Builders of small pick-and-place robots need a bellows vacuum suction cup to lift light parts with a smooth, dry face. The parts lie at uneven heights and sometimes at a slope, so the cup must follow them without help from the robot. None is oily or painted afterwards. Cups work indoors, often side by side.

The cup screws into the tool plate's existing ports, which also supply the vacuum. Whatever touches the work will wear, and an operator must be able to renew it by hand while the mount stays on the robot. It is a cheap item, bought in quantity, so cost matters a great deal.

The maker produces small metal components and moulded rubber on its own lines, 50,000 of this product a year. Its presses fill rubber walls reliably from 0.8 mm in nitrile and from 0.5 mm in silicone. It stocks metal bar in inch sizes only; other sizes are ordered specially.

| Need | Target or limit |
|---|---|
| Payload, straight lift | 55 g |
| Hold on smooth dry plate at 0.6 bar vacuum | 2.2 N |
| Highest vacuum | 0.9 bar |
| Height difference taken up | at least 2 mm |
| Slope followed | up to 8° either way |
| Smooth patch on the work | 11 mm across |
| Spacing of neighbouring cups | 14 mm between centres |
| Port face to work, cup free | at most 18 mm |
| Mass | at most 3 g |
| Straight pull without coming apart | 10 N |
| Tightening torque, dry | up to 1.5 N m |
| Port | M5 x 0.8, 6H, 5 mm of full thread; 60° countersink, 6.3 mm at the mouth; face flat over 8 mm |

The designer's answer:

**What the lift asks of the lip**

A 55 g part weighs 0.54 N, so the 2.2 N hold leaves a factor of four for jerks and imperfect sealing. At 0.6 bar, 2.2 N needs an ideal sealing circle of 6.8 mm. A real lip peels before it reaches the ideal, so I go larger. The work offers an 11 mm patch. A 9 mm lip leaves 1 mm all round for placing errors, or 0.8 mm once pressed flat, and its sealing land starts at 8.2 mm: π/4 × 8.2² × 0.06 = 3.2 N ideal, 1.4 times the need.

**How many folds**

| Layout | Verdict |
|---|---|
| Flat cup, no fold | Shortest, but only the lip bends; it can't take up 2 mm |
| One fold and a flared lip | Enough travel in a 13 mm cup; chosen |
| Two folds and a lip | A second fold of the same pitch adds 3.5 mm, so 16 mm of reach becomes 19.5 mm, over the limit. A shorter neck could win that back, but the brief doesn't need the extra travel, and the rubber would have a second chamber to strip off its core |

The fold is hinge, guide and return spring at once. Its upper cone slopes at 50° and its lower at 40°, meeting in a rounded crest 10 mm across. Between the inner edges of the two cones there is a free axial gap of about 2.8 mm, and I set the stroke at 2.5 mm. The lower cone turns over as the fold closes. An 8° slope makes a height difference of 9 × sin 8° = 1.3 mm across the lip, which by itself fits within that stroke. The tilt is meant for a fold open or half shut, though, so a slope on top of 2 mm of height isn't shown to fit.

**A fold that vacuum can close**

The fold has to be weak enough for the vacuum to shut it and still lift. Bending stiffness goes with the cube of the wall, so the press limits decide the rubber.

I estimate a return force of 1.1 N for a 0.55 mm silicone wall of 50 Shore A. Nitrile of the same hardness would need 0.8 mm, which is (0.8/0.55)³ = 3.1 times as stiff. That gives about 3.4 N, more than the ideal 3.2 N at the lip, so nothing would be left for lifting. Silicone wins. It stands oil poorly and can spoil later painting, but the brief rules out both.

The lip's underside is a shallow 30° cone inside a flat sealing land 0.15 mm wide. Its back runs parallel, so the lip is an even 0.54 mm thick and ends in a round rim of 0.5 mm, the least that the press fills reliably. A rim thinned to 0.3 mm would bend to the work more readily, but might not fill. A small bead runs round its root.

**Renewing the rubber by hand**

Rubber bonded to the metal would throw away a good mount with each worn lip. A clamp ring adds a piece and needs room. I use a snap joint: a rubber collar sits in a groove between the hex and a retaining head.

- The stem is 3.5 mm and the collar's free bore 3.15 mm, so the collar is stretched by 11%, which seals it and resists turning.
- The collar is 2.6 mm long in a 2.5 mm groove, so it keeps the neck pressed against the hex.
- The head is 4.7 mm across with a flat back, which leaves a 0.6 mm shoulder, and its edge is broken by 0.1 mm so that it can't cut.
- The lead-in is 15° a side from a 3 mm tip, which enters the free collar.

I estimate that the cup pushes on with 3 N wet or 7 N dry, and slips off at about 15 N.

**Thread, seal and air in one port**

The M5 stud is both mount and air connection, with a 2 mm bore right through. A 4 x 1 mm O-ring sits in a 4 mm undercut behind the thread, whose 4.9 mm crests keep it captive. Port cone, undercut and hex enclose a triangle that takes a circle of 0.84 mm, so the 1 mm cord is squeezed by 16%. The hex then seats metal to metal and takes the torque. A flat washer would leave the countersink unused and put soft material under the hex.

At 1.5 N m dry, with a torque factor of 0.25, the preload is 1.5/(0.25 × 0.005) = 1,200 N.

| Place | Working | Stress |
|---|---|---|
| Undercut, 4 mm outside and 2 mm bore | 1,200 N / 9.4 mm², with half the torque as torsion | 127 MPa tension, about 168 MPa combined |
| Thread, 2.7 turns beyond the port's cone, with the chamfer counted half | 1,200 / (π × 4.13 × 1.90 × 0.69) | 70 MPa shear |
| Hex on port face, a ring from 6.3 to 7 mm | 1,200 N / 7.3 mm² | 164 MPa bearing |

Drawn brass yields at about 310 MPa, so the undercut works at 0.54 of yield. A stud of unfilled nylon, good for about 80 MPa, fails at that section. Aluminium would save about a gram, which the mass limit doesn't need, and free-cutting brass breaks into short chips.

**Making 50,000 a year**

| Piece | Material | Process | What it asks of the shape |
|---|---|---|---|
| Fitting | Brass C360, nickel plated | Turned complete from 7 mm hex bar, tumbled, plated | Everything but the drawn flats cut about one axis; thread cut small enough to leave room for the nickel |
| Bellows cup | Black silicone, 50 to 55 Shore A | Transfer moulded, sixteen at a time | Openings that stretch over the core; rounded inner corners |
| O-ring 4 x 1 | Nitrile, 70 Shore A | Bought | Undercut as wide as the cord |

The hex is 7 mm across flats for a standard spanner. Inch bar doesn't give that, so the bar is ordered: about 15 mm a piece with parting, or 750 m a year. The drawn flats need no milling. The corners are skimmed to 8 mm, and both ends are chamfered to 7 mm across.

The cup's mould parts at the crest and at the rim, clear of the sealing land. Split bars form the waist outside, and a one-piece core forms the whole inside. The cup must then stretch off that core. The 3.3 mm passage clears the 4.4 mm pocket form by stretching a third, and the 5.7 mm throat clears the 8.5 mm chamber form by stretching a half. Sixteen cavities need 3,125 shots a year.

**Putting it together and changing a cup**

1. Roll the O-ring over the stud into the undercut.
2. Wet the head with water or alcohol, hold the cup by its neck and push until the neck meets the hex.
3. Screw the stud into the port and tighten with a 7 mm spanner on the hex, never by the rubber.

A worn cup pulls off downward and a new one goes on the same way. There are no cables or hoses; the port brings the vacuum.

**Check against the brief**

| Target | Verdict |
|---|---|
| Payload 55 g | To be tested; if the lip holds its 2.2 N, the lift is at least 2.2 - 1.1 = 1.1 N throughout the stroke, against 0.54 N |
| Hold 2.2 N at 0.6 bar | To be tested; I would expect a lip thinned to 0.3 mm at the rim to let go at about 2.4 N, a thin margin, and this stiffer one may let go sooner, even short of the target; the lip must then be wider, for which the 11 mm patch has room |
| Vacuum 0.9 bar | To be tested for collapse of the fold |
| Height difference 2 mm | To be tested; 2.5 mm intended |
| Slope 8° | To be tested; 10° intended with the fold open or half shut. Whether 8° at 2 mm of height needs a longer stroke must be worked out before release |
| Patch 11 mm | Met: 9 mm lip, about 9.4 mm when pressed flat |
| Spacing 14 mm | Met: 10 mm free; even with the upper cone laid flat the crest is about 12.2 mm |
| Port face to work 18 mm | Met: 16 mm |
| Mass 3 g | Met: about 2.2 g; brass 0.21 cm³ × 8.5 g/cm³ = 1.8 g, rubber 0.4 g |
| Pull 10 N | To be tested; estimated 15 N |
| Torque 1.5 N m | Met in the fitting: 0.54 of yield at the undercut |
| M5 port | Met: 4 mm stud in 5 mm of thread |
| Low cost | Not costed; bar, turning, plating, moulding and O-ring have to be priced before release |

Weak spots, all still open but the last, which the brief's countersunk port settles:

- **Stiff lip.** A lip of 0.4 to 0.5 mm with a 0.3 mm rim would lie below the press's reliable 0.5 mm, which is too uncertain for 50,000 a year. At 0.54 mm the lip is about (0.54/0.45)³ = 1.7 times as stiff as that one and bends less readily to the work, so hold and slope have to be tested with it before release.
- **Core centring.** A core 0.05 mm off centre leaves the upper cone 0.51 mm thick on one side and 0.59 mm on the other, which is 1.5 times as stiff. A limit for the core's offset has still to be set.
- **Fast upward moves.** With 1.1 N of lift, a 55 g part opens the fold at an upward acceleration of about 1 g. The buyer must say whether the robot exceeds that; if so, it needs slower moves or a softer fold.
- **Narrow seat.** The hex bears on a ring 0.35 mm wide, so a soft tool plate may mark at full torque. The plate's material is yet to be asked; one that yields below 164 MPa calls for less torque or a wider hex.
- **Port cone.** In a port without the countersink the ring has no room and the hex can't seat.

design.py (build123d, millimetres) builds the pieces and their assembly, and ends with product, the parts list, where each made piece names the folder of its shop programs. Its other words: bodies: what moves as one, the first standing still; joins: how the copies of a body hold; joints: a tree, each at 0 in the pose drawn; holds_by: the pair that keeps a setting, or hand, or load; order: each copy with the way it comes from, and how far; show: about six seconds of the product at work; stands: false if it is held, hung or bolted down; mounted: what a wall, door or bench holds; flexes: a piece that bends as the hinge; part_of: the larger machine; yearly: how many are made in a year; spec: the ratings, loads, sizes and flows of such a product; turn: leaves its place by turning; tools: tool points with their payload.

FILE: design.py
"""Bellows vacuum suction cup, 1.5 folds, nominal size 8, on an M5 hex fitting."""
from math import ceil, cos, radians, sin, tan

from build123d import *


# Fitting, nickel-plated brass. Its origin is the middle of the hex's underside, where the cup butts.
HEX_AF = 7  # spanner size 7, ISO 272; tightened dry to 1 to 1.5 N m, 0.54 of yield in the undercut
HEX_H = 3
HEX_TURNED_D = 8  # skims the six corners to narrow lands
STUD_L = 4
STUD_CHAMFER = 0.45
THREAD_D = 5  # M5 x 0.8, ISO 261, right hand: mount and vacuum port in one
THREAD_PITCH = 0.8
THREAD_ANGLE = 60
THREAD_CREST_D = 4.9  # crest, root and root width give class 6g, ISO 965, with room for the nickel
THREAD_ROOT_D = 4.05
THREAD_ROOT_W = 0.2
UNDERCUT_D = 4  # thread relief and seat of the O-ring
UNDERCUT_W = 1
UNDERCUT_RAMP = 0.3  # from the relief up to the crests
BORE_D = 2  # air passage
BORE_CHAMFER = 0.2  # at the stud's end
STEM_D = 3.5
STEM_L = 2.5
HEAD_D = 4.7  # retaining head with a flat back
HEAD_L = 3.5
HEAD_TIP_D = 3  # enters the free collar
HEAD_LEAD_ANGLE = 15  # shallow, so that it spreads the collar and doesn't roll it inward
HEAD_EDGE = 0.1  # broken so that it can't cut the rubber

HEX_CORNERS = HEX_AF / cos(radians(30))
HEX_CHAMFER = (HEX_TURNED_D - HEX_AF) / 2  # 45 degrees at both ends, down to the flats
STUD_TOP = HEX_H + STUD_L
THREAD_END = HEX_H + UNDERCUT_W - THREAD_ROOT_W / 2  # the groove runs out in the undercut
THREAD_TURNS = ceil((STUD_TOP - THREAD_END) / THREAD_PITCH + 0.5)
HEAD_TIP = -(STEM_L + HEAD_L)
HEAD_LEAD_L = (HEAD_D - HEAD_TIP_D) / 2 / tan(radians(HEAD_LEAD_ANGLE))

# O-ring, NBR 70 Shore A, captive behind the thread. It is drawn free, without the port.
RING_BORE = 4
RING_CORD = 1

# The robot's port: M5-6H, countersunk for the ring. Cone, undercut and hex shut it in on three sides,
# squeeze it by 16% and are filled to about 85%. It seals on the cone at a diameter of 5.6, outside the thread,
# and the hex seats metal to metal round the mouth. A port without the cone leaves the ring no room.
PORT_CONE_D = 6.3
PORT_CONE_ANGLE = 60  # included

# Bellows cup, black silicone of 50 to 55 Shore A, which fills the thin fold and lip. It isn't for oily parts.
# Its origin is the middle of the lip plane, and the cones' angles are measured from that plane.
# It is drawn as moulded, into the stem and head, which in truth swell the neck's top by 0.2
CUP_H = 13
NECK_D = 7
FOLD_D = 10
FOLD_Z = 3
FOLD_R = 0.4
UPPER_ANGLE = 50
LOWER_ANGLE = 40
WAIST_D = 6.8
WAIST_R = 0.3
BEAD_D = 7.1  # ring at the root of the lip
BEAD_R = 0.25
BEAD_Z = 0.97
LIP_D = 9
LIP_BACK_ANGLE = 30  # parallel to the face, so that the lip is 0.54 thick throughout
LIP_R = 0.25  # a rim 0.5 thick, the least that the press fills reliably
LIP_LAND = 0.15  # the flat ring that seals on the part
LIP_FACE_ANGLE = 30  # a hollow cone 0.7 deep that follows the back
WALL = 0.55  # cones and waist
FOLD_INNER_R = 0.3
BLEND_R = 0.5  # throat, chamber roof, passage and pocket
PASSAGE_D = 3.3  # stretches by a third as it is stripped off the core
COLLAR_D = 3.15  # the stem stretches it by 11%, which seals it and stops it turning
COLLAR_L = 2.6  # squeezed by 0.1 between head and hex, so that the neck stays seated
COLLAR_CHAMFER = 0.3  # lead-in for the head
COLLAR_ROOT_R = 0.15  # where a tear would start
POCKET_D = 4.4  # the head stretches it by 7%
POCKET_L = 0.5  # straight; then it tapers like the head, which is the ramp that it leaves the core by

# Duty. Ejector, valve and vacuum switch belong to the robot; the cup has no electrics.
STROKE = 2.5  # until the two cones lie on each other; the shut fold springs back with 1.1 N
TILT = 10  # with the fold open or half shut
VACUUM_BAR = 0.9  # at most; it works at 0.6, which lifts 1.1 N or more all through the stroke if the lip holds 2.2
HOLD_N = 2.2  # rated, on smooth dry plate at 0.6 bar of vacuum; to be tested with this lip
PAYLOAD_KG = 0.055  # a quarter of the rated hold
PULL_OFF_N = 10  # rated; the collar slips over the head at about 15, and is pushed on with 3 wet or 7 dry


def on_cone(centre, offset, angle, r):
    """The point (r, z) of a cone that falls outward at angle and passes offset above centre."""
    return r, centre[1] + offset / cos(radians(angle)) + (centre[0] - r) * tan(radians(angle))


def touch(centre, offset, angle):
    """The point (r, z) where that cone touches the round about centre."""
    return centre[0] + offset * sin(radians(angle)), centre[1] + offset * cos(radians(angle))


def corner(sketch, point):
    """The vertex of a half section at (r, z)."""
    return sketch.vertices().sort_by_distance(point)[0]


FOLD_CENTRE = (FOLD_D / 2 - FOLD_R, FOLD_Z)
RIM_CENTRE = (LIP_D / 2 - LIP_R, LIP_R)
ROOF_Z = on_cone(FOLD_CENTRE, FOLD_R, UPPER_ANGLE, NECK_D / 2)[1]  # foot of the neck
WAIST_Z = on_cone(FOLD_CENTRE, -FOLD_R, -LOWER_ANGLE, WAIST_D / 2)[1]  # foot of the lower cone
THROAT_D = WAIST_D - 2 * WALL
HINGE_Z = (FOLD_Z + WAIST_Z) / 2  # middle of the lower cone, which turns over as the fold closes


def thread_groove():
    """One turn of the stud's groove, rising from z = 0."""
    root, mouth = THREAD_ROOT_D / 2, THREAD_D / 2
    half_root = THREAD_ROOT_W / 2
    half_mouth = half_root + (mouth - root) * tan(radians(THREAD_ANGLE / 2))
    with BuildPart() as groove:
        with BuildLine() as path:
            Helix(THREAD_PITCH, THREAD_PITCH, root)
        with BuildSketch(Plane.XZ):
            Polygon((root, -half_root), (mouth, -half_mouth), (mouth, half_mouth), (root, half_root), align=None)
        sweep(path=path.line, is_frenet=True)
    return groove.part


def make_fitting():
    groove = thread_groove()
    with BuildPart() as fitting:
        # hex, its corners skimmed and both ends chamfered
        with BuildSketch():
            RegularPolygon(HEX_CORNERS / 2, 6)
        extrude(amount=HEX_H)
        with BuildSketch(Plane.XZ) as blank:
            Rectangle(HEX_TURNED_D / 2, HEX_H, align=Align.MIN)
            chamfer(blank.vertices().group_by(Axis.X)[-1], HEX_CHAMFER)
        revolve(axis=Axis.Z, mode=Mode.INTERSECT)
        # stud with its undercut
        with BuildSketch(Plane.XZ) as stud:
            Polygon(
                (0, HEX_H),
                (UNDERCUT_D / 2, HEX_H),
                (UNDERCUT_D / 2, HEX_H + UNDERCUT_W),
                (THREAD_CREST_D / 2, HEX_H + UNDERCUT_W + UNDERCUT_RAMP),
                (THREAD_CREST_D / 2, STUD_TOP),
                (0, STUD_TOP),
                align=None,
            )
            chamfer(corner(stud, (THREAD_CREST_D / 2, STUD_TOP)), STUD_CHAMFER)
        revolve(axis=Axis.Z)
        for turn in range(THREAD_TURNS):
            with Locations((0, 0, THREAD_END + turn * THREAD_PITCH)):
                add(groove, mode=Mode.SUBTRACT)
        # stem and retaining head
        with BuildSketch(Plane.XZ) as stem:
            Polygon(
                (0, HEAD_TIP),
                (HEAD_TIP_D / 2, HEAD_TIP),
                (HEAD_D / 2, HEAD_TIP + HEAD_LEAD_L),
                (HEAD_D / 2, -STEM_L),
                (STEM_D / 2, -STEM_L),
                (STEM_D / 2, 0),
                (0, 0),
                align=None,
            )
            chamfer(corner(stem, (HEAD_D / 2, -STEM_L)), HEAD_EDGE)
        revolve(axis=Axis.Z)
        # air passage
        Hole(BORE_D / 2)
        chamfer(fitting.edges(Select.LAST).filter_by(GeomType.CIRCLE).sort_by(Axis.Z)[-1], BORE_CHAMFER)
    return fitting.part


def make_o_ring():
    with BuildPart() as ring:
        Torus((RING_BORE + RING_CORD) / 2, RING_CORD / 2)
    return ring.part


def make_bellows_cup():
    waist_top = (WAIST_D / 2, WAIST_Z)
    lip_root = on_cone(RIM_CENTRE, LIP_R, LIP_BACK_ANGLE, WAIST_D / 2)
    land_edge = (RIM_CENTRE[0] - LIP_LAND, 0)
    throat_foot = on_cone(land_edge, 0, LIP_FACE_ANGLE, THROAT_D / 2)
    throat_top = on_cone(FOLD_CENTRE, WALL - FOLD_R, -LOWER_ANGLE, THROAT_D / 2)
    roof_edge = (NECK_D / 2 - WALL / sin(radians(UPPER_ANGLE)), ROOF_Z)
    collar_z = CUP_H - COLLAR_L
    collar_root = (POCKET_D / 2, collar_z)
    pocket_foot = (POCKET_D / 2, collar_z - POCKET_L)
    passage_top = on_cone(pocket_foot, 0, HEAD_LEAD_ANGLE - 90, PASSAGE_D / 2)
    passage_foot = (PASSAGE_D / 2, ROOF_Z)
    mouth = (COLLAR_D / 2, CUP_H)
    with BuildPart() as cup:
        with BuildSketch(Plane.XZ) as section:
            with BuildLine():
                # outside: neck, upper cone, crest, lower cone, waist, back of the lip, rim
                upper = Polyline(mouth, (NECK_D / 2, CUP_H), (NECK_D / 2, ROOF_Z), touch(FOLD_CENTRE, FOLD_R, UPPER_ANGLE))
                crest = RadiusArc(upper @ 1, touch(FOLD_CENTRE, -FOLD_R, -LOWER_ANGLE), FOLD_R)
                lower = Polyline(crest @ 1, waist_top, lip_root, touch(RIM_CENTRE, LIP_R, LIP_BACK_ANGLE))
                rim = RadiusArc(lower @ 1, (RIM_CENTRE[0], 0), LIP_R)
                # inside: sealing land, dish, throat, chamber, passage, pocket, collar
                Polyline(rim @ 1, land_edge, throat_foot, throat_top)
                lower_cone = PolarLine(throat_top, FOLD_D, LOWER_ANGLE, mode=Mode.PRIVATE)
                upper_cone = IntersectingLine(roof_edge, Vector(1, 0).rotate(Axis.Z, -UPPER_ANGLE), lower_cone)
                Line(throat_top, upper_cone @ 1)
                Polyline(roof_edge, passage_foot, passage_top, pocket_foot, collar_root, (COLLAR_D / 2, collar_z), mouth)
            make_face()
            fillet(corner(section, waist_top), WAIST_R)
            fillet(corner(section, upper_cone @ 1), FOLD_INNER_R)
            blends = throat_foot, throat_top, roof_edge, passage_foot, passage_top, pocket_foot
            fillet([corner(section, point) for point in blends], BLEND_R)
            fillet(corner(section, collar_root), COLLAR_ROOT_R)
            chamfer(corner(section, mouth), COLLAR_CHAMFER)
            with Locations((BEAD_D / 2 - BEAD_R, BEAD_Z)):
                Circle(BEAD_R)
        revolve(axis=Axis.Z)
    return cup.part


if __name__ == "__main__":
    assembly = Compound(children=[
        Location((0, 0, CUP_H)) * make_fitting(),  # Fitting-1
        Location((0, 0, CUP_H + HEX_H + RING_CORD / 2)) * make_o_ring(),  # O-ring-1
        Location((0, 0, 0)) * make_bellows_cup(),  # Bellows cup-1
    ])

product = {
    "name": "Bellows vacuum suction cup",
    "yearly": 50000,
    "part_of": f"pick-and-place robot whose M{THREAD_D} port is countersunk {PORT_CONE_ANGLE} degrees to {PORT_CONE_D}",
    "pieces": {
        "Fitting": {
            "folder": "fitting", "material": "brass C360", "finish": "nickel",
            "threads": [{"male": True, "d": THREAD_D, "pitch": THREAD_PITCH,
                         "from": [0, 0, STUD_TOP], "to": [0, 0, HEX_H + UNDERCUT_W]}],
        },
        "O-ring": {"bought": f"ORING {RING_BORE}x{RING_CORD}", "material": "rubber NBR", "finish": "black rubber"},
        "Bellows cup": {"folder": "bellows_cup", "material": "silicone", "finish": "black rubber"},
    },
    "bodies": {"lip": ["Bellows cup-1"], "fitting": ["Fitting-1", "O-ring-1"]},
    "joins": [["Bellows cup-1", "Fitting-1", "snap"]],
    # No drive: the robot's push and the vacuum close the fold, and the rubber springs back.
    # The fold tilts as far about x as about y, and bends all over rather than at one point
    "joints": [{
        "name": "bellows", "type": "turn-slide", "on": "lip", "moves": "fitting",
        "at": [0, 0, HINGE_Z], "axis": [0, 0, -1], "about": [0, 1, 0],
        "range": {"slide": [0, STROKE], "turn": [-TILT, TILT]},
        "flexes": "Bellows cup-1", "holds_by": "load",
    }],
    "tools": [{"on": "Bellows cup-1", "at": [0, 0, 0], "payload_kg": PAYLOAD_KG}],
    "order": [
        {"put": ["Fitting-1"]},
        {"put": ["O-ring-1"], "from": [0, 0, 1], "travel": STUD_L + RING_CORD},
        # The head is wetted with water or alcohol, and the cup is held by its neck.
        {"put": ["Bellows cup-1"], "from": [0, 0, -1], "travel": STEM_L + HEAD_L + 1},
    ],
    "show": [
        {"move": {"bellows.turn": TILT}, "seconds": 0.8},
        {"move": {"bellows.turn": -TILT}, "seconds": 1.2},
        {"move": {"bellows.turn": 0}, "seconds": 0.8},
        {"move": {"bellows.slide": STROKE}, "seconds": 1.4},
        {"move": {"bellows.slide": STROKE}, "seconds": 0.6},
        {"move": {"bellows.slide": 0}, "seconds": 1.2},
    ],
    "stands": False,
    "mounted": ["Fitting-1"],
    "spec": {
        "size": [FOLD_D, FOLD_D, CUP_H + STUD_TOP],
        "grams": 2.2,
        "mates": [["Fitting-1", f"M{THREAD_D}"]],
        "loads": [
            {"on": "Bellows cup-1", "newtons": HOLD_N, "way": [0, 0, -1], "at": [RIM_CENTRE[0], 0, 0]},
            {"on": "Bellows cup-1", "newtons": PULL_OFF_N, "way": [0, 0, -1], "at": [NECK_D / 2, 0, CUP_H - COLLAR_L]},
            {"in": "Bellows cup-1", "bar": -VACUUM_BAR},
        ],
        "flows": [{"of": "air", "bar": -VACUUM_BAR, "bore": BORE_D,
                   "in": [0, 0, LIP_R], "out": [0, 0, CUP_H + STUD_TOP - STUD_CHAMFER]}],
    },
}
